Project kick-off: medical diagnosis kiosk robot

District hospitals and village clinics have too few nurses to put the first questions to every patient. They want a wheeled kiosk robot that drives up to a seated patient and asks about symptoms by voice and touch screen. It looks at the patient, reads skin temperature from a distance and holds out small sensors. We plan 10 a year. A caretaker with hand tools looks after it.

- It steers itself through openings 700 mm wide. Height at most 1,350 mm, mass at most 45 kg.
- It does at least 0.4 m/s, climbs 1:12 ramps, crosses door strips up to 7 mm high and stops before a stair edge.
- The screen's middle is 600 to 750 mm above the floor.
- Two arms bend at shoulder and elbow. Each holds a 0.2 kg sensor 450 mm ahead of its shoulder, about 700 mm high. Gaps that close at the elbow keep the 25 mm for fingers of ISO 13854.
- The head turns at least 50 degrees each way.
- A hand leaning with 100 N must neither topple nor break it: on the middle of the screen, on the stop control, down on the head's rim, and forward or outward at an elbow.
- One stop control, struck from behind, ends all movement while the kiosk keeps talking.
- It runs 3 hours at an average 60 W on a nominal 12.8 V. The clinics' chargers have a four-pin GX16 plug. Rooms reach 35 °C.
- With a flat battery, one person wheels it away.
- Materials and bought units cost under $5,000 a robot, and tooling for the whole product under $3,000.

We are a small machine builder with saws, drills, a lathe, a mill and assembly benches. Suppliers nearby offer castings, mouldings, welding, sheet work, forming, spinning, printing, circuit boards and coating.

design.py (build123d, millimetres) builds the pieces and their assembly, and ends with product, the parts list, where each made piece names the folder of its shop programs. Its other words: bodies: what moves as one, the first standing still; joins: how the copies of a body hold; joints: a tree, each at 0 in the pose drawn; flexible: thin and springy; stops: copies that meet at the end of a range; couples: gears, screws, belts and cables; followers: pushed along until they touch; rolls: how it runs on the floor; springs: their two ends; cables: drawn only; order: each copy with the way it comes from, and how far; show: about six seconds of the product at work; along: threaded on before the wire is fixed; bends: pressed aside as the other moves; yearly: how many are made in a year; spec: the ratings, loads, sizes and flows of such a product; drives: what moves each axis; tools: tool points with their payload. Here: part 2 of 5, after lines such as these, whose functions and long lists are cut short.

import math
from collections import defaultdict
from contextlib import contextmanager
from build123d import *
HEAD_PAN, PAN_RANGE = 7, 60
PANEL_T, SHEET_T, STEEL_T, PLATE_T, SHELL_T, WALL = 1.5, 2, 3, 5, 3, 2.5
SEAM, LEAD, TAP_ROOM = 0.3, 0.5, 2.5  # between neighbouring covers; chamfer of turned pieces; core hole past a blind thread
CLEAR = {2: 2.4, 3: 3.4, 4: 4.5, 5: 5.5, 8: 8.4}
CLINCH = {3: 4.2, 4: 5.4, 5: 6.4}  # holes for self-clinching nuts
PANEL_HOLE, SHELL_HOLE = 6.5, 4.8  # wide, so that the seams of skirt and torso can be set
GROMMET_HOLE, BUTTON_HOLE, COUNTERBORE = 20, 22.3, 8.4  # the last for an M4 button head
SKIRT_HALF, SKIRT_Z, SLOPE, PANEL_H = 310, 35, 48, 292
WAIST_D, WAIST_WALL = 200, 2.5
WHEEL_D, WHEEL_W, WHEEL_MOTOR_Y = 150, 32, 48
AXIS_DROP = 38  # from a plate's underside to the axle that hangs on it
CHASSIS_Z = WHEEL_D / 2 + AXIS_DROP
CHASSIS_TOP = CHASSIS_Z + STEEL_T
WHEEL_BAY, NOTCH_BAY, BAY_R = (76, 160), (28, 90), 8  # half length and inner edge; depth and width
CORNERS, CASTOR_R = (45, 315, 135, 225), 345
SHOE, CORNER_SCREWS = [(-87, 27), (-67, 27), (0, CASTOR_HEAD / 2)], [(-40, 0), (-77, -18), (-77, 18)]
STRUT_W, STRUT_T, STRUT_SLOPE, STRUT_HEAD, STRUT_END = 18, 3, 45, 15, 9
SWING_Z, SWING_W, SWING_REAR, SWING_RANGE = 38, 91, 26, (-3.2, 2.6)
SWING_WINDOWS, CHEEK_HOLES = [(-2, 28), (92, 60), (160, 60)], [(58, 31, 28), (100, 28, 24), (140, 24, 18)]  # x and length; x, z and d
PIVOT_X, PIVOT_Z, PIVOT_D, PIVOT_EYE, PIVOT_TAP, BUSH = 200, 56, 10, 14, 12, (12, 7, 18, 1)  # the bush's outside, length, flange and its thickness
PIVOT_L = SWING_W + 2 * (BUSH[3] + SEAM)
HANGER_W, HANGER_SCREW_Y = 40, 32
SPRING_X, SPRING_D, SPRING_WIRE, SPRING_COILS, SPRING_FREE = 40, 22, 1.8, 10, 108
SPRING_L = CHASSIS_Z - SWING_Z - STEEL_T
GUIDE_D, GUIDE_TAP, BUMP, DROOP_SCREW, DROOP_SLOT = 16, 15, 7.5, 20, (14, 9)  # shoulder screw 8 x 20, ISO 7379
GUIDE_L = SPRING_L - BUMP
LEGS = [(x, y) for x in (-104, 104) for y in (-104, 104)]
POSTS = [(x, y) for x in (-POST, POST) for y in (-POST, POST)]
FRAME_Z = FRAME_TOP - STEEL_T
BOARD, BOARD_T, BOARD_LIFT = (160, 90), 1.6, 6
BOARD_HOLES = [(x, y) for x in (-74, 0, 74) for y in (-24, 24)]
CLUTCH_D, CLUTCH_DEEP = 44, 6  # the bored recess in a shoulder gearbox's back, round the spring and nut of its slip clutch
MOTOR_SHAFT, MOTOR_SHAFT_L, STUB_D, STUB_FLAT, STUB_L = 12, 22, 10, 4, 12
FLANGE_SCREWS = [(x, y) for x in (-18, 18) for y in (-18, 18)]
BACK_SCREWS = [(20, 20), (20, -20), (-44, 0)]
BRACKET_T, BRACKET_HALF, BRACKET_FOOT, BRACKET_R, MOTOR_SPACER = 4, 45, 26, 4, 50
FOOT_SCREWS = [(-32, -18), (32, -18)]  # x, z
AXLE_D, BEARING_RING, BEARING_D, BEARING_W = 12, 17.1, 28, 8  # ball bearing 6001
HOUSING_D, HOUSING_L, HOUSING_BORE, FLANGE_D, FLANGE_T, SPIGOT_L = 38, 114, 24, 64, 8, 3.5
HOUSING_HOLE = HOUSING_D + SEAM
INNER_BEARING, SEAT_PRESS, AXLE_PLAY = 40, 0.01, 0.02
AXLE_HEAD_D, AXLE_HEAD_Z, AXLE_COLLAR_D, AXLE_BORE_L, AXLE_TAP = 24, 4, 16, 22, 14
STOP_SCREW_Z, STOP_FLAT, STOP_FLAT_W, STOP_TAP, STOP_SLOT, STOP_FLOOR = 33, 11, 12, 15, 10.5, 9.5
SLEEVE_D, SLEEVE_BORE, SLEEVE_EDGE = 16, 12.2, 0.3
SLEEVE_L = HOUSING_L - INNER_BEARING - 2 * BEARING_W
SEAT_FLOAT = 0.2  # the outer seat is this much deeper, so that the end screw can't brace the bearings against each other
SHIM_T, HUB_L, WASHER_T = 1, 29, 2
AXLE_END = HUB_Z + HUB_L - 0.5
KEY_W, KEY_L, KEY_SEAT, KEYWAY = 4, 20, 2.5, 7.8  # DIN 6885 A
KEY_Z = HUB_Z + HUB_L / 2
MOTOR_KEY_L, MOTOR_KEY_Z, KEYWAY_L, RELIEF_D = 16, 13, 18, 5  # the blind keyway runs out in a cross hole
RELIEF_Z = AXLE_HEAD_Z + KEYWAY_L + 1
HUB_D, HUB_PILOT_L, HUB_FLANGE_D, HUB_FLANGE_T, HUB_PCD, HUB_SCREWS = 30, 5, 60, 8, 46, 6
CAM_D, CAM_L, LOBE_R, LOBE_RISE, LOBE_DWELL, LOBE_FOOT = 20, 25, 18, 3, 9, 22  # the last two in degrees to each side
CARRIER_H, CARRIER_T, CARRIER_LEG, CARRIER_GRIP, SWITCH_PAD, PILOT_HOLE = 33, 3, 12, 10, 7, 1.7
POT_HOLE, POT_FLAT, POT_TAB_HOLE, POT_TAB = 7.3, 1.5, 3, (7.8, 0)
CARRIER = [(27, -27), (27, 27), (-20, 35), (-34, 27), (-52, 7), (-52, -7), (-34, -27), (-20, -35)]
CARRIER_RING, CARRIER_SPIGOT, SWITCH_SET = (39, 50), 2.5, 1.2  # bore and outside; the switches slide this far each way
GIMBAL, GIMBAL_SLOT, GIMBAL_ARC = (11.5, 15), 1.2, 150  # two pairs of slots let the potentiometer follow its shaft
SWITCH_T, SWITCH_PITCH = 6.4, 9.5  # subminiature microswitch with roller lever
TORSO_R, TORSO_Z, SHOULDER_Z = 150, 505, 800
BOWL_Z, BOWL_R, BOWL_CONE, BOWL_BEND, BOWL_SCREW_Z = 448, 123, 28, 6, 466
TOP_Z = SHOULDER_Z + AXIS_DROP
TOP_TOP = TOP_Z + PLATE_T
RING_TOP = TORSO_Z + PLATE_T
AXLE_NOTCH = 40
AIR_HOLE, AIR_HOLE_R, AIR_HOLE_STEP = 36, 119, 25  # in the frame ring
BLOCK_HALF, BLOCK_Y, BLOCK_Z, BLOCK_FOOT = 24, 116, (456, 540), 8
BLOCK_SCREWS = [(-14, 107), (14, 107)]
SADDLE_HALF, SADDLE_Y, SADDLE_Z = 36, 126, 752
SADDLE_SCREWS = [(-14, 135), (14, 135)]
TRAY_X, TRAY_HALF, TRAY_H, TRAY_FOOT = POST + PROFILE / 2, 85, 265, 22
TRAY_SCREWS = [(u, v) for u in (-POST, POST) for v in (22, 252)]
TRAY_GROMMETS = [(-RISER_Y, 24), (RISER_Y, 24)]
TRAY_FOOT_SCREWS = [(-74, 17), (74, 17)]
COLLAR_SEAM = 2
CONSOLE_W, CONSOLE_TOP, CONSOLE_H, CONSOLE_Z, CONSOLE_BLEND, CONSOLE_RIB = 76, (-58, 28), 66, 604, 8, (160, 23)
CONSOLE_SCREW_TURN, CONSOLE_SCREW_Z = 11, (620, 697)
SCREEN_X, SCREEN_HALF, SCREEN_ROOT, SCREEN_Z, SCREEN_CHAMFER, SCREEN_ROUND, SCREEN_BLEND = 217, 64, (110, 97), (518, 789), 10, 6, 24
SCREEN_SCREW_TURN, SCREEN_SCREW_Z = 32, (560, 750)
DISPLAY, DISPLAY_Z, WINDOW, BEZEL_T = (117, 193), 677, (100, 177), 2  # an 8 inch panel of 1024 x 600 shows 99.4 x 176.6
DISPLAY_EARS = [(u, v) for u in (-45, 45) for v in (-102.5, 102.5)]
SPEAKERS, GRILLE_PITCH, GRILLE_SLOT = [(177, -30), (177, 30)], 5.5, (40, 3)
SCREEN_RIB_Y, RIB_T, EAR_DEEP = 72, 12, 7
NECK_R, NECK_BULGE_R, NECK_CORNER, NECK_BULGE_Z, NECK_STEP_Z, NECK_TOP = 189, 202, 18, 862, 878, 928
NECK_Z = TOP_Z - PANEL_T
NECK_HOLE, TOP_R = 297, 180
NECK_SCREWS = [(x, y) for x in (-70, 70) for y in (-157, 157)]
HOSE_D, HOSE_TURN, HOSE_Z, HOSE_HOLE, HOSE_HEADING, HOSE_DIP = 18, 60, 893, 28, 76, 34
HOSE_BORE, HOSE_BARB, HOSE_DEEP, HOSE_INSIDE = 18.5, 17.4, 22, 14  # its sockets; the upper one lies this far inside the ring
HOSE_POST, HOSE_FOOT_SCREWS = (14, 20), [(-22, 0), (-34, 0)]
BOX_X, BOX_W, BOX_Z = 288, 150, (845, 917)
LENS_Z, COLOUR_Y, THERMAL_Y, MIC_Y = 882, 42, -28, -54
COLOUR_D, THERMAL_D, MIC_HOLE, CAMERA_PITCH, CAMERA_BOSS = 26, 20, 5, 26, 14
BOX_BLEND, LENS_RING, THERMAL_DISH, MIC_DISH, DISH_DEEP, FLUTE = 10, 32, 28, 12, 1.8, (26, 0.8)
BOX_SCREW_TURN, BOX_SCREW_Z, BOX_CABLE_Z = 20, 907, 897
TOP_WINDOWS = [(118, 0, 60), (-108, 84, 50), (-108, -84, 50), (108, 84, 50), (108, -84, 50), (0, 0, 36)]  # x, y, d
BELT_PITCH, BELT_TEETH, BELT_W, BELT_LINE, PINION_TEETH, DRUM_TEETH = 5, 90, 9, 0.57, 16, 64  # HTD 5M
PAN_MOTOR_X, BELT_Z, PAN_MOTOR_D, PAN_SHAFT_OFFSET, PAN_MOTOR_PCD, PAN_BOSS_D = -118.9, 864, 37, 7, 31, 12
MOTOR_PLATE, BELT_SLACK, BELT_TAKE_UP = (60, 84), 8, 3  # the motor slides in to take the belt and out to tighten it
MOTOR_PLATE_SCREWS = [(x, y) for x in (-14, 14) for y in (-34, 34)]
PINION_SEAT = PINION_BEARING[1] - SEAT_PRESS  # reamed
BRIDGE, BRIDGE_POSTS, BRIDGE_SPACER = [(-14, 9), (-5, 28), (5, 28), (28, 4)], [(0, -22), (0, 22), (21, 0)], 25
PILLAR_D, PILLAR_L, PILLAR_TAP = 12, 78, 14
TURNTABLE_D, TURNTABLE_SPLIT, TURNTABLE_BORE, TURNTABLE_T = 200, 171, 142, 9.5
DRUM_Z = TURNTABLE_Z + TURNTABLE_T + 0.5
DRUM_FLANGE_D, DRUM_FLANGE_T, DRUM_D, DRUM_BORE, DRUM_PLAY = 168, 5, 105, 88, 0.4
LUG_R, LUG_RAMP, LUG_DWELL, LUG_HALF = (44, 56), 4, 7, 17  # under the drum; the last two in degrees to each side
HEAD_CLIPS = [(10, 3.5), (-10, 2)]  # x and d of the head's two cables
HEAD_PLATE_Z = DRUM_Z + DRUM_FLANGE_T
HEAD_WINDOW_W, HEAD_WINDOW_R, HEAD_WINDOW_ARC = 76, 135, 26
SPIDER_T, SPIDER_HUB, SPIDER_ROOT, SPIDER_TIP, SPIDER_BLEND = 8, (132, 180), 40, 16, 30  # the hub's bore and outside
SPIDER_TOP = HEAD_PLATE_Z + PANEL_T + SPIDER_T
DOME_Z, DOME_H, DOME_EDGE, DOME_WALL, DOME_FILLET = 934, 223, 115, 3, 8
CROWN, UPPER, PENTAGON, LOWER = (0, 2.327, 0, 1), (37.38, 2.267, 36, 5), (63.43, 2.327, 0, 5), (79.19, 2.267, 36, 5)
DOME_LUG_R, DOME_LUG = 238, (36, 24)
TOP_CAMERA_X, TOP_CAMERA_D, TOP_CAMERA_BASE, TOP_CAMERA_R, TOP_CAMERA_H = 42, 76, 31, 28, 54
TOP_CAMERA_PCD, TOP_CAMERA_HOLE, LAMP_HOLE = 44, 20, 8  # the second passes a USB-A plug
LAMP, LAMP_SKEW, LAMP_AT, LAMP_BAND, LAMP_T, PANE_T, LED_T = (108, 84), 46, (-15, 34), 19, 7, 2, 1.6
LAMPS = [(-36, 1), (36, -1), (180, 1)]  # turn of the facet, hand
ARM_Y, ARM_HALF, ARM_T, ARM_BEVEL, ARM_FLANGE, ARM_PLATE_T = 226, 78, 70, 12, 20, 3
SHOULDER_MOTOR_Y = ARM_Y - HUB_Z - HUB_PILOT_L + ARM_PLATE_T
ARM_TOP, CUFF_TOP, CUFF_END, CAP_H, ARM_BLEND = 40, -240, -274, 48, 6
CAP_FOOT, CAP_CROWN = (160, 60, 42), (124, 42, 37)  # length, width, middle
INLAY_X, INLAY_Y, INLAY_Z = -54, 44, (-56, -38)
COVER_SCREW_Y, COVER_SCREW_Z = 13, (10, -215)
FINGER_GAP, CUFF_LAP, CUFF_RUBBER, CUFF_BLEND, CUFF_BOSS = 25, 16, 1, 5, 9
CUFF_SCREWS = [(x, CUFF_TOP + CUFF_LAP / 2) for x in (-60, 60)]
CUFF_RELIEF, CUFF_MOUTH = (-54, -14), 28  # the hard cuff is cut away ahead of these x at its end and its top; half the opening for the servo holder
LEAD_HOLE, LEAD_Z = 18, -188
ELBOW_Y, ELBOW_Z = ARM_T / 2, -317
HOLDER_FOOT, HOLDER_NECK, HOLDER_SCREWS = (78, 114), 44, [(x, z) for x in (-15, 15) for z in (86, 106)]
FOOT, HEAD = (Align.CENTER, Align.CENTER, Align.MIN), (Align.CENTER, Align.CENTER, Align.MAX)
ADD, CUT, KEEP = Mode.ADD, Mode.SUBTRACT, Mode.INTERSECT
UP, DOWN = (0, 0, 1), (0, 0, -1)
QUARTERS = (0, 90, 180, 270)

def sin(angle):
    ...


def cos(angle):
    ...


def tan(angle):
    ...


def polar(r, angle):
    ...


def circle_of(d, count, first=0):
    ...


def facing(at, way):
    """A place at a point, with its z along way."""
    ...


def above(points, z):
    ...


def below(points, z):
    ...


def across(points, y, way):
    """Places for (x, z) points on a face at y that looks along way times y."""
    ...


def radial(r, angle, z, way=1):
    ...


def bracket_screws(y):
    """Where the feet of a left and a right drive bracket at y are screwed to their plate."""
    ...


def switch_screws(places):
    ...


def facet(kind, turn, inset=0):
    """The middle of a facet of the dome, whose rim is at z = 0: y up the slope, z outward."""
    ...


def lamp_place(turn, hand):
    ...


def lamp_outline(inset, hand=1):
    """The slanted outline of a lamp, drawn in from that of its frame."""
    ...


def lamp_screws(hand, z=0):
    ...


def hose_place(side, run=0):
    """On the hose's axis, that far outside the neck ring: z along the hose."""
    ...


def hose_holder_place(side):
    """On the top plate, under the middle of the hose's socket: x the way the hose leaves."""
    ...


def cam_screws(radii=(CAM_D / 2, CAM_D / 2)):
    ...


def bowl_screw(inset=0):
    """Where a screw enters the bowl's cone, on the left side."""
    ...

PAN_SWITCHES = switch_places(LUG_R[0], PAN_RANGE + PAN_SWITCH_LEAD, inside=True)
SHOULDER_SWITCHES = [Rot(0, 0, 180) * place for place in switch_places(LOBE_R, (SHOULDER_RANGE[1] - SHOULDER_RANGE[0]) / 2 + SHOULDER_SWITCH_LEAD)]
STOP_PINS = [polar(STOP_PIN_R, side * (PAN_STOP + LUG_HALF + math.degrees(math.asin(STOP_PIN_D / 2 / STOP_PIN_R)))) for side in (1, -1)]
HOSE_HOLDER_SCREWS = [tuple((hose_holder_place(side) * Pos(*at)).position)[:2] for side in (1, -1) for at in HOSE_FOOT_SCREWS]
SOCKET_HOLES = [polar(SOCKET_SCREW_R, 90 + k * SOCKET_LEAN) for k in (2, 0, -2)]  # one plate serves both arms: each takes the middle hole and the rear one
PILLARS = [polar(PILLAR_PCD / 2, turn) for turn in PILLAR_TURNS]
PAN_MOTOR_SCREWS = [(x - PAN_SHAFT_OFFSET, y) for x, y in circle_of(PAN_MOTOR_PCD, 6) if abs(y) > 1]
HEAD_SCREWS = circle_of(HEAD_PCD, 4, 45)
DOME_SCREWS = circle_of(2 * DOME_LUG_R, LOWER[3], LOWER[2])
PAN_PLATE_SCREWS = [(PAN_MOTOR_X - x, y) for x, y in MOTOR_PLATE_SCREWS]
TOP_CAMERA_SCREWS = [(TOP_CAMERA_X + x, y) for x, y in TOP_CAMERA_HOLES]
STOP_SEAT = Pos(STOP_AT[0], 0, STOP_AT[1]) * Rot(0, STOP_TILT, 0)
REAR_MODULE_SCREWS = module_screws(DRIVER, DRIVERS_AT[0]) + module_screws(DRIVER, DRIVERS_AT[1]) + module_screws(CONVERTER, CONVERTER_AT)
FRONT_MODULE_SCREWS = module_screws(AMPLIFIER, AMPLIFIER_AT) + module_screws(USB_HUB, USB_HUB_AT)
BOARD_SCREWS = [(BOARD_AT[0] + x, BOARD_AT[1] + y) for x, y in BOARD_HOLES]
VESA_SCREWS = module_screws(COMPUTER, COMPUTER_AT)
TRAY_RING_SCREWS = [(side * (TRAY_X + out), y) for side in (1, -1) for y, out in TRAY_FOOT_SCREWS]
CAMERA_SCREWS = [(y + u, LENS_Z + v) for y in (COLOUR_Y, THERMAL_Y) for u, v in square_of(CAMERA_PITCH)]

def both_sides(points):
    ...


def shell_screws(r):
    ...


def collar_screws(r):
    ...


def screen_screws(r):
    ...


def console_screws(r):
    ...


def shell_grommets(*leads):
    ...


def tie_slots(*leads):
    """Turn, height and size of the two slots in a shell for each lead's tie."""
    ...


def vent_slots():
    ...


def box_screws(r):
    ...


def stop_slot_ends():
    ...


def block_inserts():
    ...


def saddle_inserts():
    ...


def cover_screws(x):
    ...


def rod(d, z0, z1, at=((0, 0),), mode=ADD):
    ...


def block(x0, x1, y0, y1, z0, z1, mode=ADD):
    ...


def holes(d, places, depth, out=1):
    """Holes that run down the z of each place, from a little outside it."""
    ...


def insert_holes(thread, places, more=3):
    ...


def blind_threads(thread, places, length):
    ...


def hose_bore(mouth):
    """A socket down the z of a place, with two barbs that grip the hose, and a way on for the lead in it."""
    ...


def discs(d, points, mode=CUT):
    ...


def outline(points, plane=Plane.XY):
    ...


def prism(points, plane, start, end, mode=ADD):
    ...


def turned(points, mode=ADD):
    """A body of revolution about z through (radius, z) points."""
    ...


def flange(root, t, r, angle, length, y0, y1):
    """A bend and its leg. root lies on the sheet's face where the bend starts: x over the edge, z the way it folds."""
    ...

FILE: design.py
def make_corner_strut():
    """Takes a castor's load up to the top of a leg; the origin is on the chassis, over the castor."""
    t, half = STRUT_T, STRUT_W / 2
    leg, rise = math.hypot(*LEGS[0]) - CASTOR_R, FRAME_Z - t - CHASSIS_TOP
    slant = (rise - 3 * t * (1 - cos(STRUT_SLOPE))) / sin(STRUT_SLOPE)
    knee = leg + STRUT_HEAD + slant * cos(STRUT_SLOPE) + 3 * t * sin(STRUT_SLOPE)
    with BuildPart() as strut:
        block(knee, CORNER_SCREWS[0][0] + STRUT_END, -half, half, 0, t)
        flange(Pos(knee, 0, t) * Rot(0, 0, 180), t, t, STRUT_SLOPE, slant, -half, half)
        flange(Pos(leg + STRUT_HEAD, 0, rise) * Rot(180, 0, 0), t, t, STRUT_SLOPE, t, -half, half)
        block(leg - STRUT_END, leg + STRUT_HEAD, -half, half, rise, rise + t)
        holes(CLEAR[5], [Pos(*CORNER_SCREWS[0], t), Pos(leg, 0, rise + t)], t)
    return strut.part


def make_swing_arm():
    """A channel whose cheeks take the axle housing and the pivot's bushes; the origin is under the axle."""
    t, half, axle, pivot, front = STEEL_T, SWING_W / 2, WHEEL_D / 2 - SWING_Z, PIVOT_Z - SWING_Z, PIVOT_X + PIVOT_EYE
    top = axle + MOTOR_SPACER / 2
    with BuildPart() as arm:
        with BuildSketch():
            with Locations(((front - SWING_REAR) / 2, 0)):
                Rectangle(front + SWING_REAR, SWING_W - 4 * t)
            for x, length in SWING_WINDOWS:
                with Locations((x, 0)):
                    RectangleRounded(length, SWING_W - 36, BAY_R, mode=CUT)
            with Locations((SPRING_X, 0)):
                SlotOverall(*DROOP_SLOT, mode=CUT)
        extrude(amount=t)
        for side in (1, -1):
            flange(Pos(0, side * (half - 2 * t), t) * Rot(0, 0, 90 * side), t, t, 90, top - 2 * t, *sorted((side * SWING_REAR, -side * front)))
        with BuildSketch(Plane.XZ) as cheek:
            Polygon((-SWING_REAR, 0), (front, 0), (front, pivot + PIVOT_EYE), (SWING_REAR, top), (-SWING_REAR, top), align=None)
            fillet(cheek.vertices().filter_by_position(Axis.Y, pivot, top + 1), BAY_R)
            discs(HOUSING_HOLE, [(0, axle)])
            discs(CLEAR[5], [(x, axle + z) for x, z in FLANGE_SCREWS])  # in the outer cheek these let the key through
            discs(BUSH[0], [(PIVOT_X, pivot)])
            for x, z, d in CHEEK_HOLES:
                discs(d, [(x, z)])
        extrude(amount=SWING_W, both=True, mode=KEEP)
    return arm.part


def make_pivot_hanger():
    """Drawn on its back."""
    t, half, eye = STEEL_T, HANGER_W / 2, CHASSIS_Z - PIVOT_Z
    with BuildPart() as hanger:
        block(-half, half, t - PIVOT_L / 2, PIVOT_L / 2 - t, 0, t)
        for turn in (90, 270):
            flange(Rot(0, 0, turn) * Pos(PIVOT_L / 2 - t, 0, t), t, t, 90, eye + PIVOT_D - 2 * t, -half, half)
        with BuildSketch(Plane.XZ) as leg:
            Polygon((-half, 0), (half, 0), (half, 6 * t), (PIVOT_D, eye + PIVOT_D), (-PIVOT_D, eye + PIVOT_D), (-half, 6 * t), align=None)
            fillet(leg.vertices().group_by(Axis.Y)[-1], BAY_R)
            discs(CLEAR[5], [(0, eye)])
        extrude(amount=PIVOT_L, both=True, mode=KEEP)
        holes(CLINCH[5], above([(0, -HANGER_SCREW_Y), (0, HANGER_SCREW_Y)], t), t)
    return hanger.part


def tapped_bar(d, length, threads, depth):
    """A round bar with a thread in each end, the lower one first."""
    with BuildPart() as bar:
        rod(d, 0, length)
        chamfer(bar.edges().filter_by(GeomType.CIRCLE), LEAD)
        for size, end in zip(threads, below([(0, 0)], 0) + above([(0, 0)], length)):
            blind_threads(size, [end], depth)
    return bar.part


def make_pivot_bar():
    return tapped_bar(PIVOT_D, PIVOT_L, (5, 5), PIVOT_TAP)


def make_spring_guide():
    """Its lower end stops the swing arm's rise, and the head of the screw in it the arm's drop."""
    return tapped_bar(GUIDE_D, GUIDE_L, (6, 5), GUIDE_TAP)


def make_wheel_spring():
    return ring(SPRING_D - 2 * SPRING_WIRE, SPRING_D, SPRING_L)


# ---- axle unit

def make_motor_spacer():
    """Lies between a wheel's gearbox and its housing, where a shoulder has its bracket."""
    with BuildPart() as spacer:
        with BuildSketch():
            RectangleRounded(MOTOR_SPACER, MOTOR_SPACER, 7)
            Circle(HOUSING_HOLE / 2, mode=CUT)
            discs(CLEAR[5], FLANGE_SCREWS)
        extrude(amount=BRACKET_T)
    return spacer.part


def make_drive_bracket():
    top = AXIS_DROP - BRACKET_T - BRACKET_R
    with BuildPart() as bracket:
        with BuildSketch() as web:
            with Locations((0, (top - FLANGE_D / 2) / 2)):
                Rectangle(2 * BRACKET_HALF, top + FLANGE_D / 2)
            fillet(web.vertices().group_by(Axis.Y)[0], 14)
            Circle(HOUSING_HOLE / 2, mode=CUT)
            discs(CLEAR[5], FLANGE_SCREWS)
        extrude(amount=BRACKET_T)
        flange(Pos(0, top, 0) * Rot(0, 0, 90) * Rot(180, 0, 0), BRACKET_T, BRACKET_R, 90, BRACKET_FOOT, -BRACKET_HALF, BRACKET_HALF)
        holes(CLINCH[5], across(FOOT_SCREWS, AXIS_DROP, 1), BRACKET_T + 1)
    return bracket.part


def make_axle_housing():
    r, seat, bore = HOUSING_D / 2, (BEARING_D - SEAT_PRESS) / 2, HOUSING_BORE / 2
    start, back = BRACKET_T - SPIGOT_L, BRACKET_T + FLANGE_T
    inner, outer = INNER_BEARING + BEARING_W, HOUSING_L - BEARING_W - SEAT_FLOAT
    with BuildPart() as housing:
        turned([(seat + LEAD, start), (r - LEAD, start), (r, start + LEAD), (r, BRACKET_T), (FLANGE_D / 2 - LEAD, BRACKET_T), (FLANGE_D / 2, BRACKET_T + LEAD),
                (FLANGE_D / 2, back - LEAD), (FLANGE_D / 2 - LEAD, back), (r, back), (r, HOUSING_L - 1), (r - 1, HOUSING_L), (seat + LEAD, HOUSING_L),
                (seat, HOUSING_L - LEAD), (seat, outer), (bore, outer), (bore, inner), (seat, inner), (seat, start + LEAD)])
        holes(CLEAR[5], above(FLANGE_SCREWS, back), FLANGE_T + 1)
        holes(STOP_SLOT, stop_slot_ends(), r - bore)
        block(STOP_FLOOR, r, -r, r, STOP_SCREW_Z - STOP_SLOT / 2, STOP_SCREW_Z + STOP_SLOT / 2, CUT)
    return housing.part


def keyseat(length, z):
    with BuildSketch(Plane.YZ.offset(AXLE_D / 2 - KEY_SEAT)) as seat:
        with Locations((0, z)):
            SlotOverall(length, KEY_W, rotation=90)
    extrude(seat.sketch, amount=KEY_SEAT, mode=CUT)


def make_axle():
    head, r = AXLE_HEAD_D / 2, (AXLE_D - AXLE_PLAY) / 2
    with BuildPart() as axle:
        turned([(0, AXLE_HEAD_Z + AXLE_BORE_L), (MOTOR_SHAFT / 2, AXLE_HEAD_Z + AXLE_BORE_L), (MOTOR_SHAFT / 2, AXLE_HEAD_Z + LEAD), (MOTOR_SHAFT / 2 + LEAD, AXLE_HEAD_Z),
                (head - LEAD, AXLE_HEAD_Z), (head, AXLE_HEAD_Z + LEAD), (head, INNER_BEARING - 1 - LEAD), (head - LEAD, INNER_BEARING - 1), (AXLE_COLLAR_D / 2, INNER_BEARING - 1),
                (AXLE_COLLAR_D / 2, INNER_BEARING), (r, INNER_BEARING), (r, AXLE_END - LEAD), (r - LEAD, AXLE_END), (0, AXLE_END)])
        blind_threads(5, [Pos(0, 0, AXLE_END)], AXLE_TAP)
        block(0, KEYWAY, -KEY_W / 2, KEY_W / 2, AXLE_HEAD_Z, AXLE_HEAD_Z + KEYWAY_L, CUT)
        holes(RELIEF_D, [radial(head, 0, RELIEF_Z)], head - 2)
        block(STOP_FLAT, head, -head, head, INNER_BEARING - LEAD - STOP_FLAT_W, INNER_BEARING, CUT)
        blind_threads(6, [radial(STOP_FLAT, 0, STOP_SCREW_Z)], STOP_TAP)
        keyseat(KEY_L, KEY_Z)
    return axle.part


def make_bearing_sleeve():
    with BuildPart() as sleeve:
        rod(SLEEVE_D, 0, SLEEVE_L)
        chamfer(sleeve.edges().filter_by(GeomType.CIRCLE), SLEEVE_EDGE)
        rod(SLEEVE_BORE, 0, SLEEVE_L, mode=CUT)
    return sleeve.part


def make_arm_hub():
    r, rim, bore, back = HUB_D / 2, HUB_FLANGE_D / 2, AXLE_D / 2, HUB_PILOT_L + HUB_FLANGE_T
    with BuildPart() as hub:
        turned([(bore, LEAD), (bore + LEAD, 0), (r - LEAD, 0), (r, LEAD), (r, HUB_PILOT_L), (rim - LEAD, HUB_PILOT_L), (rim, HUB_PILOT_L + LEAD),
                (rim, back - LEAD), (rim - LEAD, back), (r, back), (r, HUB_L - LEAD), (r - LEAD, HUB_L), (bore, HUB_L)])
        block(0, KEYWAY, -KEY_W / 2, KEY_W / 2, 0, HUB_L, CUT)
        rod(4, HUB_PILOT_L, back, circle_of(HUB_PCD, HUB_SCREWS), CUT)
    return hub.part


def flatted_bore(d, flat, z0, z1):
    with BuildSketch(Plane.XY.offset(z0)) as bore:
        Circle(d / 2)
        with Locations((flat + d, 0)):
            Rectangle(2 * d, 2 * d, mode=CUT)
    extrude(bore.sketch, amount=z1 - z0, mode=CUT)


def make_limit_cam():
    """Joins the gearbox's rear shaft to the potentiometer's, with a set screw on each flat; the origin is on the gearbox's back."""
    top = -1
    with BuildPart() as cam:
        rod(CAM_D, top - CAM_L, top)
        with BuildSketch(Plane.XY.offset(top - CAM_L)):  # the lobe: a dwell between two ramps
            half = [polar(LOBE_R, 180 + LOBE_DWELL), polar(LOBE_R - LOBE_RISE, 180 + LOBE_FOOT), (0, -CAM_D / 4)]
            Polygon((-LOBE_R - 1, 0), *half, *[(x, -y) for x, y in half[::-1]], align=None)
            Circle(LOBE_R, mode=KEEP)
        extrude(amount=SWITCH_T)
        flatted_bore(STUB_D + 0.2, STUB_FLAT + 0.1, -STUB_L, top)
        flatted_bore(6.2, POT_FLAT + 0.1, top - CAM_L, -STUB_L)
        insert_holes(3, cam_screws(), 5)
    return cam.part


def make_sensor_carrier():
    """A three-legged table, centred by a spigot in the gearbox's back, for the potentiometer and both limit switches."""
    bore, outside = CARRIER_RING
    with BuildPart() as carrier:
        with BuildSketch(Plane.XY.offset(-CARRIER_H - CARRIER_T)) as top:
            Polygon(*CARRIER, align=None)
            fillet(top.vertices(), 6)
            Circle(POT_HOLE / 2, mode=CUT)
            discs(POT_TAB_HOLE, [POT_TAB])
            for r, turn in zip(2 * GIMBAL, QUARTERS):
                with BuildLine(mode=Mode.PRIVATE):
                    arc = CenterArc((0, 0), r, turn - GIMBAL_ARC / 2, GIMBAL_ARC)
                SlotArc(arc, GIMBAL_SLOT, mode=CUT)
        extrude(amount=CARRIER_T)
        rod(CARRIER_LEG, -CARRIER_H, 0, BACK_SCREWS)
        block(BACK_SCREWS[-1][0], 0, -4, 4, -CARRIER_T, 0)
        rod(outside, -CARRIER_T, 0)
        turned([(0, 0), (CLUTCH_D / 2 - 0.1, 0), (CLUTCH_D / 2 - 0.1, CARRIER_SPIGOT - LEAD), (CLUTCH_D / 2 - 0.1 - LEAD, CARRIER_SPIGOT), (0, CARRIER_SPIGOT)])
        rod(bore, -CARRIER_T, CARRIER_SPIGOT, mode=CUT)
        for place in SHOULDER_SWITCHES:
            seat = Plane((place.position.X, place.position.Y, -CARRIER_H), Plane(place).x_dir, UP)
            with BuildSketch(seat):
                RectangleRounded(SWITCH_PITCH + 6, 8, 2)
            extrude(amount=SWITCH_PAD)
            with BuildSketch(seat):
                with GridLocations(SWITCH_PITCH, 0, 2, 1):
                    SlotOverall(CLEAR[2] + 2 * SWITCH_SET, CLEAR[2], rotation=90)
            extrude(amount=SWITCH_PAD, both=True, mode=CUT)
        holes(CLEAR[4], above(BACK_SCREWS, 0), CARRIER_GRIP)
        rod(COUNTERBORE, -CARRIER_H - CARRIER_T, -CARRIER_GRIP, BACK_SCREWS, CUT)
    return carrier.part


# ---- torso

def spun_line(outside, radii, start):
    """From a radius on the floor through the (radius, z) points, rounded at each corner."""
    with BuildLine() as line:
        FilletPolyline((start, 0), *outside, radius=radii)
    return Plane.XZ * line.wire()


def spun(outside, radii, hole):
    """A wall of even thickness inside that line, with a hole in its floor."""
    with BuildPart() as wall:
        revolve(Face(spun_line(outside, radii, hole / 2).offset_2d(PANEL_T, side=Side.RIGHT)), Axis.Z)
    return wall.part


BOWL_OUTSIDE = [(BOWL_R, 0), (TORSO_R, (TORSO_R - BOWL_R) / tan(BOWL_CONE)), (TORSO_R, TORSO_Z - SEAM - BOWL_Z)]
NECK_OUTSIDE = [(NECK_BULGE_R, 0), (NECK_BULGE_R, NECK_BULGE_Z - NECK_Z), (NECK_R, NECK_STEP_Z - NECK_Z), (NECK_R, NECK_TOP - NECK_Z)]
BOWL_RADII, NECK_RADII, BOWL_HOLE = (BOWL_BEND, 2 * BOWL_BEND), (NECK_CORNER, 10, 8), WAIST_D + 2 * SEAM


def bowl_holes():
    return [Rot(0, 0, turn) * Pos(0, 0, -BOWL_Z) * bowl_screw() for turn in (0, 180)]


def make_bowl():
    with BuildPart() as bowl:
        add(spun(BOWL_OUTSIDE, BOWL_RADII, BOWL_HOLE))
        holes(CLEAR[4], bowl_holes(), PANEL_T + 1)
    return bowl.part


def make_frame_ring():
    with BuildPart() as ring:
        with BuildSketch():
            Circle(TORSO_R - SHELL_T - SEAM)
            RectangleRounded(2 * TRAY_X + 1.5, 2 * TRAY_X + 1.5, 2, mode=CUT)
            with Locations((0, TORSO_R), (0, -TORSO_R)):
                RectangleRounded(2 * BLOCK_HALF + 1, 2 * (TORSO_R - BLOCK_Y) + 1, 1, mode=CUT)
            discs(4, TRAY_RING_SCREWS + both_sides(BLOCK_SCREWS))
            discs(AIR_HOLE, [polar(AIR_HOLE_R, turn + k * AIR_HOLE_STEP) for turn in (0, 180) for k in (-1, 0, 1)])
        extrude(amount=PLATE_T)
    return ring.part


def make_shell_block():
    """Hangs in a notch of the frame ring and takes the screws of both shells and the bowl."""
    r = TORSO_R - SHELL_T
    cone = lambda z: BOWL_R + (z - BOWL_Z) * tan(BOWL_CONE) - PANEL_T / cos(BOWL_CONE)
    knee = BLOCK_Z[0] + (r - cone(BLOCK_Z[0])) / tan(BOWL_CONE)
    with BuildPart() as shell_block:
        turned([(0, BLOCK_Z[0]), (cone(BLOCK_Z[0]), BLOCK_Z[0]), (r, knee), (r, BLOCK_Z[1]), (0, BLOCK_Z[1])])
        block(-BLOCK_HALF, BLOCK_HALF, BLOCK_Y, TORSO_R, *BLOCK_Z, KEEP)
        block(-BLOCK_HALF, BLOCK_HALF, BLOCK_Y - 17, BLOCK_Y, RING_TOP, RING_TOP + BLOCK_FOOT)
        block(4 - BLOCK_HALF, BLOCK_HALF - 4, BLOCK_Y, r - 14, RING_TOP + BLOCK_FOOT, BLOCK_Z[1], CUT)
        holes(CLEAR[4], above(BLOCK_SCREWS, RING_TOP + BLOCK_FOOT), BLOCK_FOOT)
        insert_holes(4, block_inserts())
    return shell_block.part


def make_saddle():
    """Steadies a shoulder's housing and takes the screws of shells and collar."""
    with BuildPart() as saddle:
        rod(2 * (TORSO_R - SHELL_T), SADDLE_Z, TOP_Z)
        block(-SADDLE_HALF, SADDLE_HALF, SADDLE_Y, TORSO_R, SADDLE_Z, TOP_Z, KEEP)
        holes(HOUSING_D + 0.5, across([(0, SHOULDER_Z)], TORSO_R, 1), TORSO_R - SADDLE_Y)
        insert_holes(4, saddle_inserts())
    return saddle.part


def tray(clinched, clear):
    """An upright plate with a foot: x across, y up from the frame ring, z away from the posts."""
    with BuildPart() as plate:
        with BuildSketch() as web:
            with Locations((0, TRAY_H / 2 + SHEET_T)):
                Rectangle(2 * TRAY_HALF, TRAY_H - 2 * SHEET_T)
            fillet(web.vertices().group_by(Axis.Y)[-1], 6)
            discs(CLEAR[4], TRAY_SCREWS)
            discs(GROMMET_HOLE, TRAY_GROMMETS)
            discs(CLINCH[3], clinched)
            for at in clear:
                discs(CLEAR[4], [at])
        extrude(amount=SHEET_T)
        flange(Pos(0, 2 * SHEET_T, SHEET_T) * Rot(0, 0, -90), SHEET_T, SHEET_T, 90, TRAY_FOOT, -TRAY_HALF, TRAY_HALF)
        holes(CLEAR[4], across(TRAY_FOOT_SCREWS, SHEET_T, 1), SHEET_T + 1)
    return plate.part


def make_front_tray():
    return tray(FRONT_MODULE_SCREWS, VESA_SCREWS)


def make_rear_tray():
    return tray(REAR_MODULE_SCREWS + BOARD_SCREWS, [])


def make_motion_board():
    with BuildPart() as board:
        with BuildSketch():
            Rectangle(*BOARD)
            discs(3.2, BOARD_HOLES)
        extrude(amount=BOARD_T)
    return board.part


def half_tube(z0, z1, screws):
    """Half of the torso's wall, on the +x side, notched for the shoulders' housings."""
    with BuildPart() as half:
        rod(2 * TORSO_R, z0, z1)
        rod(2 * (TORSO_R - SHELL_T), z0, z1, mode=CUT)
        block(-TORSO_R, SEAM, -TORSO_R, TORSO_R, z0, z1, CUT)
        holes(AXLE_NOTCH, [radial(TORSO_R, turn, SHOULDER_Z) for turn in (90, 270)], 3 * SHELL_T)
        holes(SHELL_HOLE, screws, SHELL_T + 1)
    return half.part

def shell_slots(slots):
    for turn, z, (width, length) in slots:
        with BuildSketch(Plane((*polar(TORSO_R + 1, turn), z), UP, (*polar(1, turn), 0))) as slot:
            SlotOverall(length, width)
        extrude(slot.sketch, amount=-SHELL_T - 2, mode=CUT)


def make_front_shell():
    with BuildPart() as shell:
        add(half_tube(TORSO_Z, SHOULDER_Z - COLLAR_SEAM / 2, shell_screws(TORSO_R)))
        holes(CLEAR[4], screen_screws(TORSO_R - SHELL_T), SHELL_T + 1)
        holes(GROMMET_HOLE, shell_grommets("screen", "speakers"), SHELL_T + 1)
        shell_slots(tie_slots("screen", "speakers"))
    return shell.part


def make_rear_shell():
    with BuildPart() as shell:
        add(half_tube(TORSO_Z, SHOULDER_Z - COLLAR_SEAM / 2, shell_screws(TORSO_R)))
        holes(CLEAR[4], console_screws(TORSO_R - SHELL_T), SHELL_T + 1)
        holes(GROMMET_HOLE, shell_grommets("stop"), SHELL_T + 1)
        shell_slots(tie_slots("stop") + vent_slots())
    return shell.part


def make_collar():
    return half_tube(SHOULDER_Z + COLLAR_SEAM / 2, NECK_Z - SEAM, collar_screws(TORSO_R))


def make_stop_console():
    """A hollow bracket on the torso's back, whose top carries the stop button."""
    root, nose = CONSOLE_TOP
    top = [(STOP_SEAT * Pos(x, 0, z)).position for x, z in ((root, 0), (nose, 0), (nose, -CONSOLE_H))]
    with BuildPart() as body:
        prism([(p.X, p.Z) for p in top] + [(top[0].X, CONSOLE_Z)], Plane.XZ, -CONSOLE_W / 2, CONSOLE_W / 2)
        fillet(body.edges().filter_by_position(Axis.X, TORSO_R, 2 * TORSO_R), CONSOLE_BLEND)
    with BuildPart() as ribs:  # for the inserts
        for z in CONSOLE_SCREW_Z:
            for side in (1, -1):
                block(top[0].X, CONSOLE_RIB[0], side * CONSOLE_RIB[1], side * (CONSOLE_W / 2 - WALL), z - RIB_T / 2, z + RIB_T / 2)
    with BuildPart() as console:
        add(body.part)
        offset(amount=-SHELL_T, openings=console.faces().sort_by(Axis.X)[0])
        add(ribs.part)
        rod(2 * TORSO_R, TORSO_Z, SHOULDER_Z, mode=CUT)
        holes(BUTTON_HOLE, [STOP_SEAT], SHELL_T + 1)
        insert_holes(4, console_screws(TORSO_R), 1.5)
    return console.part


def screen_body(wall):
    """The screen housing's outer body, or with a wall the room in it."""
    (x0, y0), (z0, z1) = SCREEN_ROOT, SCREEN_Z
    side = lambda x: y0 + (SCREEN_HALF - y0) * (x - x0) / (SCREEN_X - x0) - 1.05 * wall
    front = SCREEN_X - wall
    with BuildPart() as body:
        prism([(x0, -side(x0)), (front, -side(front)), (front, side(front)), (x0, side(x0))], Plane.XY, z0 + wall, z1 - wall)
        chamfer(body.edges().filter_by(Axis.Y).group_by(Axis.Z)[0].sort_by(Axis.X)[-1], SCREEN_CHAMFER - 0.6 * wall)
        if not wall:
            fillet([e for e in body.edges().group_by(Axis.Z)[-1] if abs(e.center().Y) > 1], SCREEN_ROUND)
    return body.part


def screen_blend():
    """The cove from the housing's left side into the torso's wall; its toe stays 1 thick."""
    side = Plane((*SCREEN_ROOT, 0), (SCREEN_X - SCREEN_ROOT[0], SCREEN_HALF - SCREEN_ROOT[1], 0))
    axis = side.to_local_coords(Vector())
    centre = Vector(axis.X + math.sqrt((TORSO_R + 1 + SCREEN_BLEND) ** 2 - (SCREEN_BLEND - axis.Y) ** 2), SCREEN_BLEND)
    inward = (axis - centre).normalized()
    with BuildPart() as blend:
        with BuildSketch(side.offset(SCREEN_Z[0])):
            with BuildLine():
                cove = RadiusArc((centre.X, 0), centre + inward * SCREEN_BLEND, SCREEN_BLEND)
                Polyline(cove @ 1, cove @ 1 + inward * 2 * SHELL_T, (centre.X, -1), cove @ 0)
            make_face()
        extrude(amount=SCREEN_Z[1] - SCREEN_Z[0] - SCREEN_ROUND, dir=UP)
    return blend.part


def make_screen_housing():
    with BuildPart() as room:
        add(screen_body(SHELL_T))
        for z in SCREEN_SCREW_Z:  # ribs for the inserts
            for side in (1, -1):
                block(SCREEN_ROOT[0], SCREEN_X, side * SCREEN_RIB_Y, side * TORSO_R, z - RIB_T / 2, z + RIB_T / 2, CUT)
    ears = [facing((SCREEN_X - EAR_DEEP, y, DISPLAY_Z + z), (-1, 0, 0)) for y, z in DISPLAY_EARS]
    with BuildPart() as housing:
        add(screen_blend())
        mirror(about=Plane.XZ)
        add(screen_body(0))
        add(room.part, mode=CUT)
        rod(2 * TORSO_R, *SCREEN_Z, mode=CUT)
        block(SCREEN_X - SHELL_T, SCREEN_X, -DISPLAY[0] / 2 - SEAM, DISPLAY[0] / 2 + SEAM, DISPLAY_Z - DISPLAY[1] / 2 - SEAM, DISPLAY_Z + DISPLAY[1] / 2 + SEAM, CUT)
        with Locations(*ears):
            Cylinder(4.5, 5, align=HEAD)
        insert_holes(3, ears, 1.5)
        insert_holes(4, screen_screws(TORSO_R), 1.5)
        with BuildSketch(Plane.XY.offset(SCREEN_Z[0])):  # loudspeaker slots
            for k in range(-3, 4):
                with Locations(*[(x, y + GRILLE_PITCH * k) for x, y in SPEAKERS]):
                    SlotOverall(GRILLE_SLOT[0] - 2 * k * k, GRILLE_SLOT[1])
        extrude(amount=SHELL_T, mode=CUT)
    return housing.part


def make_bezel():
    """The origin is the middle of its window."""
    low, high = SCREEN_Z[0] + SCREEN_CHAMFER - DISPLAY_Z, SCREEN_Z[1] - DISPLAY_Z
    with BuildPart() as bezel:
        with BuildSketch():
            with Locations((0, (low + high) / 2)):
                RectangleRounded(2 * SCREEN_HALF, high - low, 6)
            RectangleRounded(*WINDOW, 3, mode=CUT)
        extrude(amount=BEZEL_T)
    return bezel.part


# ---- neck and head

def make_top_plate():
    with BuildPart() as plate:
        with BuildSketch():
            Circle(TOP_R)
            discs(CLEAR[5], POSTS + PILLARS + bracket_screws(SHOULDER_MOTOR_Y))
            discs(CLEAR[4], both_sides(SADDLE_SCREWS))
            discs(4, NECK_SCREWS + HOSE_HOLDER_SCREWS)
            discs(5, STOP_PINS + PAN_PLATE_SCREWS)
            discs(CLEAR[3], switch_screws(PAN_SWITCHES))  # wide for their M2 screws, to set the switches to the drum's lug
            for x, y, d in TOP_WINDOWS:
                discs(d, [(x, y)])
            with Locations((PAN_MOTOR_X + PAN_SHAFT_OFFSET + (BELT_SLACK - BELT_TAKE_UP) / 2, 0)):  # the head's motor slides here
                SlotOverall(PAN_MOTOR_D + BELT_SLACK + BELT_TAKE_UP + 2, PAN_MOTOR_D + 2, mode=CUT)
        extrude(amount=PLATE_T)
    return plate.part


def neck_holes():
    """For the screws of the top plate and the camera box, the cameras' cables and the hoses."""
    return [(CLEAR[4], below(NECK_SCREWS, 0) + [radial(NECK_R, side * BOX_SCREW_TURN, BOX_SCREW_Z - NECK_Z) for side in (1, -1)]),
            (GROMMET_HOLE, [radial(NECK_R, 0, BOX_CABLE_Z - NECK_Z)]),
            (HOSE_HOLE, [radial(NECK_R, side * HOSE_TURN, HOSE_Z - NECK_Z) for side in (1, -1)])]


def make_neck_ring():
    with BuildPart() as ring:
        add(spun(NECK_OUTSIDE, NECK_RADII, NECK_HOLE))
        for d, places in neck_holes():
            holes(d, places, PANEL_T + 1)
    return ring.part


def box_body(wall, face):
    """The camera box's outer body, or with the walls of its sides and its face the room in it."""
    with BuildPart() as body:
        with BuildSketch(Plane.YZ.offset(BOX_X)):
            with Locations((0, sum(BOX_Z) / 2)):
                RectangleRounded(BOX_W - 2 * wall, BOX_Z[1] - BOX_Z[0] - 2 * wall, 5 - wall)
            if wall:
                with Locations((-BOX_W / 2, BOX_Z[1]), (BOX_W / 2, BOX_Z[1])):  # ribs for the inserts
                    Rectangle(32, 32, mode=CUT)
        extrude(amount=TORSO_R - BOX_X)
        with BuildSketch():
            RectangleRounded(2 * (BOX_X - face), BOX_W - 2 * wall, BOX_BLEND - wall)
        extrude(amount=NECK_TOP, mode=KEEP)
    return body.part


def make_camera_box():
    inside = lambda y, z, deep=0: facing((BOX_X - SHELL_T - deep, y, z), (-1, 0, 0))
    outside = lambda y: facing((BOX_X, y, LENS_Z), (1, 0, 0))
    bosses = [inside(y, z, CAMERA_BOSS) for y, z in CAMERA_SCREWS]
    flute = FLUTE[0] ** 2 / (8 * FLUTE[1]) + FLUTE[1] / 2
    with BuildPart() as box:
        add(box_body(0, 0))
        add(box_body(WALL, SHELL_T), mode=CUT)
        revolve(Pos(0, 0, NECK_Z) * Face(spun_line(NECK_OUTSIDE + [(0, NECK_TOP - NECK_Z)], NECK_RADII + (1,), 0).close()), Axis.Z, mode=CUT)
        with Locations(*bosses):
            Cylinder(3, CAMERA_BOSS, align=HEAD)
        holes(PILOT_HOLE, bosses, 8)
        with Locations(outside(COLOUR_Y)):  # a ring round the colour lens
            Cone(LENS_RING / 2, LENS_RING / 2 - 1, 1, align=FOOT)
        rod(2 * flute, *BOX_Z, [(BOX_X + flute - FLUTE[1], THERMAL_Y)], CUT)  # an upright flute through the thermal one
        for y, d, dish in ((THERMAL_Y, THERMAL_D, THERMAL_DISH), (MIC_Y, MIC_HOLE, MIC_DISH)):
            with Locations(outside(y)):
                Cone(d / 2, dish / 2, DISH_DEEP, align=HEAD, mode=CUT)
        for y, d in ((COLOUR_Y, COLOUR_D), (THERMAL_Y, THERMAL_D), (MIC_Y, MIC_HOLE)):
            holes(d + SEAM, [outside(y)], SHELL_T)
        insert_holes(4, box_screws(NECK_R), 2)
    return box.part


def make_hose_holder():
    """A post on the top plate, with the socket for a hose's upper end."""
    mouth = hose_holder_place(1).inverse() * hose_place(1, -HOSE_INSIDE)
    length, width = HOSE_POST
    with BuildPart() as holder:
        block(HOSE_FOOT_SCREWS[-1][0] - 7, length / 2, -width / 2, width / 2, 0, BLOCK_FOOT)
        block(-length / 2, length / 2, -width / 2, width / 2, 0, mouth.position.Z)
        with Locations(mouth):
            Cylinder(HOSE_BORE / 2 + SHELL_T, HOSE_DEEP + SHELL_T, align=HEAD)
        add(hose_bore(mouth), mode=CUT)
        holes(CLEAR[4], above(HOSE_FOOT_SCREWS, BLOCK_FOOT), BLOCK_FOOT)
    return holder.part


def make_pan_motor_plate():
    with BuildPart() as plate:
        with BuildSketch():
            RectangleRounded(*MOTOR_PLATE, 6)
            Circle((PAN_BOSS_D + SEAM) / 2, mode=CUT)
            discs(CLEAR[3], PAN_MOTOR_SCREWS)
            with Locations(*[(x + (BELT_SLACK - BELT_TAKE_UP) / 2, y) for x, y in MOTOR_PLATE_SCREWS]):
                SlotOverall(CLEAR[5] + BELT_SLACK + BELT_TAKE_UP, CLEAR[5], mode=CUT)
            discs(4, BRIDGE_POSTS)
        extrude(amount=PLATE_T)
    return plate.part


def make_pinion_bridge():
    """Stands on the motor's plate, and holds the bearing at the pinion's free end."""
    with BuildPart() as bridge:
        with BuildSketch() as flat:
            Polygon(*[(x, -y) for x, y in BRIDGE], *BRIDGE[::-1], align=None)
            fillet(flat.vertices(), 5)
            Circle(PINION_SEAT / 2, mode=CUT)
            discs(CLEAR[4], BRIDGE_POSTS)
        extrude(amount=PLATE_T)
    return bridge.part


def make_pillar():
    return tapped_bar(PILLAR_D, PILLAR_L, (5, 5), PILLAR_TAP)


def pitch_radius(teeth):
    return teeth * BELT_PITCH / (2 * math.pi)


def pulley_teeth(teeth, z0, z1, first=0):
    r = pitch_radius(teeth) - BELT_LINE
    with BuildSketch(Plane.XY.offset(z0)) as rim:
        Circle(r)
        with PolarLocations(r, teeth, first):
            SlotOverall(4.4, 3.2, mode=CUT)
    extrude(rim.sketch, amount=z1 - z0)


def make_pan_drum():
    """The head's toothed pulley, hollow for its cables; the origin is on the turntable's inner ring."""
    belt, pilot, (near, far) = BELT_Z - DRUM_Z, TURNTABLE_BORE / 2 - DRUM_PLAY, LUG_R
    with BuildPart() as drum:
        pulley_teeth(DRUM_TEETH, belt - 7, belt + 7, -HEAD_PAN)
        rod(DRUM_D, belt + 7, 0)
        rod(DRUM_FLANGE_D, 0, DRUM_FLANGE_T)
        turned([(pilot - 3, -4), (pilot - 1, -4), (pilot, -3), (pilot, 0), (pilot - 3, 0)])
        turned([(0, belt - 7), (DRUM_BORE / 2, belt - 7), (DRUM_BORE / 2, belt + 7), (DRUM_D / 2 - 4, belt + 14), (DRUM_D / 2 - 4, DRUM_FLANGE_T), (0, DRUM_FLANGE_T)], CUT)
        turned([(near - 8, belt - 11), (far, belt - 11), (far, belt - 7), (near - 8, belt - 7)])  # rim under the belt
        with BuildSketch(Plane.XY.offset(belt - 11)):  # the lug: its inner face works the limit switches, its ends meet the stop pins
            half = [polar(near, LUG_DWELL), polar(near + LUG_RAMP, LUG_HALF), polar(2 * far, LUG_HALF)]
            Polygon(*[(x, -y) for x, y in half], *half[::-1], align=None)
            Circle(far, mode=KEEP)
            Circle(near, mode=CUT)
        extrude(amount=TOP_TOP + 1 - BELT_Z + 11)
        block(-13, 13, 2 - DRUM_D / 2, DRUM_D / 2 - 2, 0, DRUM_FLANGE_T)  # bridge, with a clip for each cable
        for x, d in HEAD_CLIPS:
            rod(d, 0, DRUM_FLANGE_T, [(x, 0)], CUT)
            block(x, 2 * x, -0.4 * d, 0.4 * d, 0, DRUM_FLANGE_T, CUT)
        holes(CLEAR[5], above(HEAD_SCREWS, DRUM_FLANGE_T), DRUM_FLANGE_T)
    return drum.part


def dome_body(inset, z0):
    with BuildPart() as body:
        block(-SKIRT_HALF, SKIRT_HALF, -SKIRT_HALF, SKIRT_HALF, z0, 2 * DOME_H)
        for kind in (CROWN, UPPER, PENTAGON, LOWER):
            for k in range(kind[3]):
                split(bisect_by=Plane(facet(kind, kind[2] + 72 * k, inset)), keep=Keep.BOTTOM)
    return body.part


def rounded_dome(inset, z0):
    with BuildPart() as body:
        add(dome_body(inset, z0))
        fillet([e for e in body.edges() if e.center().Z > z0 + 1], DOME_FILLET - inset)
    return body.part


def dome_holes():
    """For the screws and cables of top camera and lamps."""
    lamps = [lamp_place(turn, hand) * place * Rot(180, 0, 0) for turn, hand in LAMPS for place in lamp_screws(hand)]
    return [(CLEAR[3], above(TOP_CAMERA_SCREWS, DOME_H) + lamps), (TOP_CAMERA_HOLE, [Pos(TOP_CAMERA_X, 0, DOME_H)]), (LAMP_HOLE, [lamp_place(*lamp) for lamp in LAMPS])]


def make_dome():
    with BuildPart() as dome:
        add(rounded_dome(0, -2))
        add(rounded_dome(DOME_WALL, -4), mode=CUT)
        split(bisect_by=Plane.XY)
        for d, places in dome_holes():
            holes(d, places, DOME_WALL + 1)
    return dome.part


def make_dome_lug():
    """Bonded behind a lower facet; the origin is the mouth of its insert."""
    width, height = DOME_LUG
    wall = Pos(-DOME_LUG_R, 0, DOME_Z - SPIDER_TOP) * facet(LOWER, 0, DOME_WALL)
    with BuildPart() as lug:
        prism([(-9, 0), (30, 0), (30, height), (5, height), (-9, 11)], Plane.XZ, -width / 2, width / 2)
        split(bisect_by=Plane(wall), keep=Keep.BOTTOM)
        insert_holes(4, below([(0, 0)], 0))
    return lug.part


def make_head_plate():
    """Closes the dome from below; the spider on it carries the load."""
    with BuildPart() as plate:
        with BuildSketch() as flat:
            top = HEAD_PLATE_Z + PANEL_T - DOME_Z
            add(Pos(0, 0, -top) * dome_body(DOME_WALL + 1, top).faces().sort_by(Axis.Z)[0])
            fillet(flat.vertices(), DOME_FILLET)
            Circle(DRUM_BORE / 2, mode=CUT)
            discs(CLEAR[5], HEAD_SCREWS)
            discs(CLEAR[4], DOME_SCREWS)
            for k in range(LOWER[3]):
                with BuildLine(mode=Mode.PRIVATE):
                    arc = CenterArc((0, 0), HEAD_WINDOW_R, 72 * k - HEAD_WINDOW_ARC / 2, HEAD_WINDOW_ARC)
                SlotArc(arc, HEAD_WINDOW_W, mode=CUT)
        extrude(amount=PANEL_T, dir=UP)
    return plate.part


def make_head_spider():
    """An arm from the turntable to each of the dome's lugs."""
    bore, outside = SPIDER_HUB
    with BuildPart() as spider:
        with BuildSketch() as flat:
            Circle(outside / 2)
            with PolarLocations(0, LOWER[3], LOWER[2]):
                Polygon((0, -SPIDER_ROOT / 2), (DOME_LUG_R, -SPIDER_TIP / 2), (DOME_LUG_R, SPIDER_TIP / 2), (0, SPIDER_ROOT / 2), align=None)
            fillet([v for v in flat.vertices() if math.hypot(v.X, v.Y) < outside and abs(v.Y) > 1], SPIDER_BLEND)
            discs(SPIDER_TIP, DOME_SCREWS, ADD)
            Circle(bore / 2, mode=CUT)
            discs(CLEAR[5], HEAD_SCREWS)
            discs(CLEAR[4], DOME_SCREWS)
        extrude(amount=SPIDER_T)
    return spider.part


def lamp_frame(hand):
    with BuildPart() as frame:
        loft([outline(lamp_outline(0, hand)), outline(lamp_outline(2, hand), Plane.XY.offset(LAMP_T))])
        loft([outline(lamp_outline(LAMP_BAND, hand), Plane.XY.offset(LED_T + PANE_T + 1)), outline(lamp_outline(5, hand), Plane.XY.offset(LAMP_T))], mode=CUT)
        prism(lamp_outline(LAMP_BAND, hand), Plane.XY, 0, LAMP_T, CUT)
        prism(lamp_outline(LAMP_BAND - 4 - SEAM, hand), Plane.XY, 0, LED_T + PANE_T, CUT)
        insert_holes(3, lamp_screws(hand), 0.5)
    return frame.part


def make_right_lamp_frame():
    return lamp_frame(1)


def make_left_lamp_frame():
    return lamp_frame(-1)


def make_lamp_pane():
    with BuildPart() as pane:
        with BuildSketch(Plane.XY.offset(-PANE_T / 2)) as flat:
            Polygon(*lamp_outline(LAMP_BAND - 4), align=None)
            fillet(flat.vertices(), 2)
        extrude(amount=PANE_T)
    return pane.part


# ---- arms

def make_arm_plate():
    half, top, leg = ARM_HALF - 2 * ARM_PLATE_T, ARM_TOP - SEAM - 2 * ARM_PLATE_T, ARM_FLANGE - 2 * ARM_PLATE_T
    with BuildPart() as plate:
        block(-half, half, 0, ARM_PLATE_T, CUFF_TOP, top - 4)
        block(4 - half, half - 4, 0, ARM_PLATE_T, top - 4, top)
        for side in (1, -1):
            root = Plane((side * half, ARM_PLATE_T, 0), (side, 0, 0), (0, 1, 0))
            flange(root.location, ARM_PLATE_T, ARM_PLATE_T, 90, leg, *sorted((-side * CUFF_TOP, -side * (top - 4))))
        flange(Plane((0, ARM_PLATE_T, top), UP, (0, 1, 0)).location, ARM_PLATE_T, ARM_PLATE_T, 90, leg - 2, 4 - half, half - 4)
        web = lambda points: across(points, 0, -1)
        holes(HUB_D + SEAM, web([(0, 0)]), ARM_PLATE_T)
        holes(CLEAR[4], web(circle_of(HUB_PCD, HUB_SCREWS) + CUFF_SCREWS + [(x, ELBOW_Z + z) for x, z in HOLDER_SCREWS]), ARM_PLATE_T)
        holes(CLEAR[3], web([(x, LEAD_Z + z) for x, z in SOCKET_HOLES]), ARM_PLATE_T)
        holes(LEAD_HOLE, web([(0, LEAD_Z)]), ARM_PLATE_T)
        holes(CLEAR[3], cover_screws(ARM_HALF), ARM_PLATE_T)
    return plate.part


def arm_section(y0, end=0, side=0):
    """The bevelled outline of the upper arm from y0 outward, drawn in at its ends and its side."""
    x, y, bevel = ARM_HALF - end, ARM_T - side, ARM_BEVEL - 0.3 * (end + side)
    return [(-x, y0), (x, y0), (x, y - bevel), (x - bevel, y), (bevel - x, y), (-x, y - bevel)]


def inlay_outline(grow):
    """The inlay's patch at the rear of the cover, as (x, z) points."""
    return [(-ARM_HALF - 1, INLAY_Z[0] - grow), (INLAY_X + grow, INLAY_Z[1] - grow), (INLAY_X + grow, ARM_TOP), (-ARM_HALF - 1, ARM_TOP)]


def arm_cover(hand):
    start, lug = ARM_FLANGE + SEAM, ARM_HALF - ARM_PLATE_T
    with BuildPart() as cover:
        prism(arm_section(start), Plane.XY, CUFF_TOP + SEAM, ARM_TOP)
        fillet(cover.edges().filter_by(Axis.Z).filter_by_position(Axis.Y, start + 1, ARM_T), ARM_BLEND)
        prism(arm_section(0, WALL, WALL), Plane.XY, CUFF_TOP, ARM_TOP, CUT)
        for side in (1, -1):  # lugs behind the arm plate's flanges
            for z in COVER_SCREW_Z:
                corners = [(lug, 7), (lug, start), (ARM_HALF - 1, start), (ARM_HALF - 1, start + 17), (lug - 8, start + 4), (lug - 8, 7)]
                prism([(side * x, y) for x, y in corners], Plane.XY, z - 8, z + 8)
        insert_holes(3, cover_screws(lug))
        prism(inlay_outline(SEAM), Plane.XZ, -ARM_T, SEAM - INLAY_Y, CUT)
        if hand < 0:
            mirror(about=Plane.YZ, mode=Mode.REPLACE)
    return cover.part


def make_left_arm_cover():
    return arm_cover(1)


def make_right_arm_cover():
    return arm_cover(-1)


def arm_inlay(hand):
    with BuildPart() as lap:  # bonded behind the cover
        prism(arm_section(0, WALL, WALL), Plane.XY, CUFF_TOP, ARM_TOP)
        prism(arm_section(0, 2 * WALL, 2 * WALL), Plane.XY, CUFF_TOP, ARM_TOP, CUT)
        prism(inlay_outline(6), Plane.XZ, -ARM_T, 6 - INLAY_Y, KEEP)
    with BuildPart() as inlay:
        prism(arm_section(0), Plane.XY, CUFF_TOP, ARM_TOP)
        fillet(inlay.edges().filter_by(Axis.Z).filter_by_position(Axis.Y, 1, ARM_T), ARM_BLEND)
        prism(arm_section(0, WALL, WALL), Plane.XY, CUFF_TOP, ARM_TOP, CUT)
        prism(inlay_outline(0), Plane.XZ, -ARM_T, -INLAY_Y, KEEP)
        add(lap.part)
        if hand < 0:
            mirror(about=Plane.YZ, mode=Mode.REPLACE)
    return inlay.part


def make_left_arm_inlay():
    return arm_inlay(1)


def make_right_arm_inlay():
    return arm_inlay(-1)


def make_arm_cap():
    """The origin is on the top edge of the cover."""
    def frustum(wall, z0):
        with BuildSketch(Plane.XY.offset(z0)) as foot:
            with Locations((0, CAP_FOOT[2])):
                RectangleRounded(CAP_FOOT[0] - 2 * wall, CAP_FOOT[1] - 2 * wall, 16 - wall)
        with BuildSketch(Plane.XY.offset(CAP_H - wall)) as crown:
            with Locations((0, CAP_CROWN[2])):
                RectangleRounded(CAP_CROWN[0] - 1.6 * wall, CAP_CROWN[1] - 1.6 * wall, 12 - wall)
        return [foot.sketch, crown.sketch]

    with BuildPart() as cap:
        loft(frustum(0, 0))
        fillet(cap.faces().sort_by(Axis.Z)[-1].edges(), 4)
        loft(frustum(3.5, WALL), mode=CUT)
        block(-48, 48, ARM_T - WALL - SEAM - 2, ARM_T - WALL - SEAM, -6, 0)  # locating lip
        block(-56, 56, 24, 60, 0, WALL, CUT)
    return cap.part


def cuff_section(inset, z0, z1, mode=ADD):
    """The outline of the cuff's sleeve, which fits inside cover and arm plate, drawn in by inset."""
    edge = ARM_PLATE_T + SEAM
    with BuildSketch(Plane.XY.offset(z0)) as section:
        Polygon(*arm_section(edge, edge, WALL + SEAM), align=None)
        offset(amount=-CUFF_BLEND)
        offset(amount=CUFF_BLEND - inset)
    extrude(section.sketch, amount=z1 - z0, dir=UP, mode=mode)


def make_cuff_sleeve():  # it lies a wall's thickness inside the cover's outline
    """A strip of rubber, bonded round the cuff."""
    with BuildPart() as sleeve:
        cuff_section(0, CUFF_END, CUFF_TOP + CUFF_LAP)
        cuff_section(CUFF_RUBBER, CUFF_END, CUFF_TOP + CUFF_LAP, CUT)
        block(-CUFF_MOUTH, CUFF_MOUTH, 0, ELBOW_Y, CUFF_END, CUFF_TOP + CUFF_LAP, CUT)
        holes(CUFF_BOSS + 1, across(CUFF_SCREWS, ARM_PLATE_T, -1), 2 * CUFF_RUBBER)
    return sleeve.part


def arm_cuff(hand):
    """A ring inside the cover's end. It backs the sleeve at the rear, and is cut away where the knuckle rises."""
    top, (low, high) = CUFF_TOP + CUFF_LAP, CUFF_RELIEF
    with BuildPart() as cuff:
        cuff_section(CUFF_RUBBER, CUFF_END, top)
        cuff_section(CUFF_RUBBER + WALL, CUFF_END, top - SHELL_T, CUT)
        prism([(hand * x, z) for x, z in ((low, CUFF_END), (ARM_HALF, CUFF_END), (ARM_HALF, CUFF_TOP), (high, CUFF_TOP))], Plane.XZ, -ARM_T, 0, CUT)
        block(-CUFF_MOUTH, CUFF_MOUTH, 0, ELBOW_Y - 3, CUFF_END, top, CUT)
        for x, _ in CUFF_SCREWS:
            block(x - CUFF_BOSS, x + CUFF_BOSS, 2 * ARM_PLATE_T, 14, CUFF_TOP, top)
        with Locations(*across(CUFF_SCREWS, ARM_PLATE_T, 1)):  # these bear on the arm plate, through the sleeve
            Cylinder(CUFF_BOSS / 2, ARM_PLATE_T, align=FOOT)
        insert_holes(4, across(CUFF_SCREWS, ARM_PLATE_T, -1), 2)
    return cuff.part


def make_left_cuff():
    return arm_cuff(1)


def make_right_cuff():
    return arm_cuff(-1)
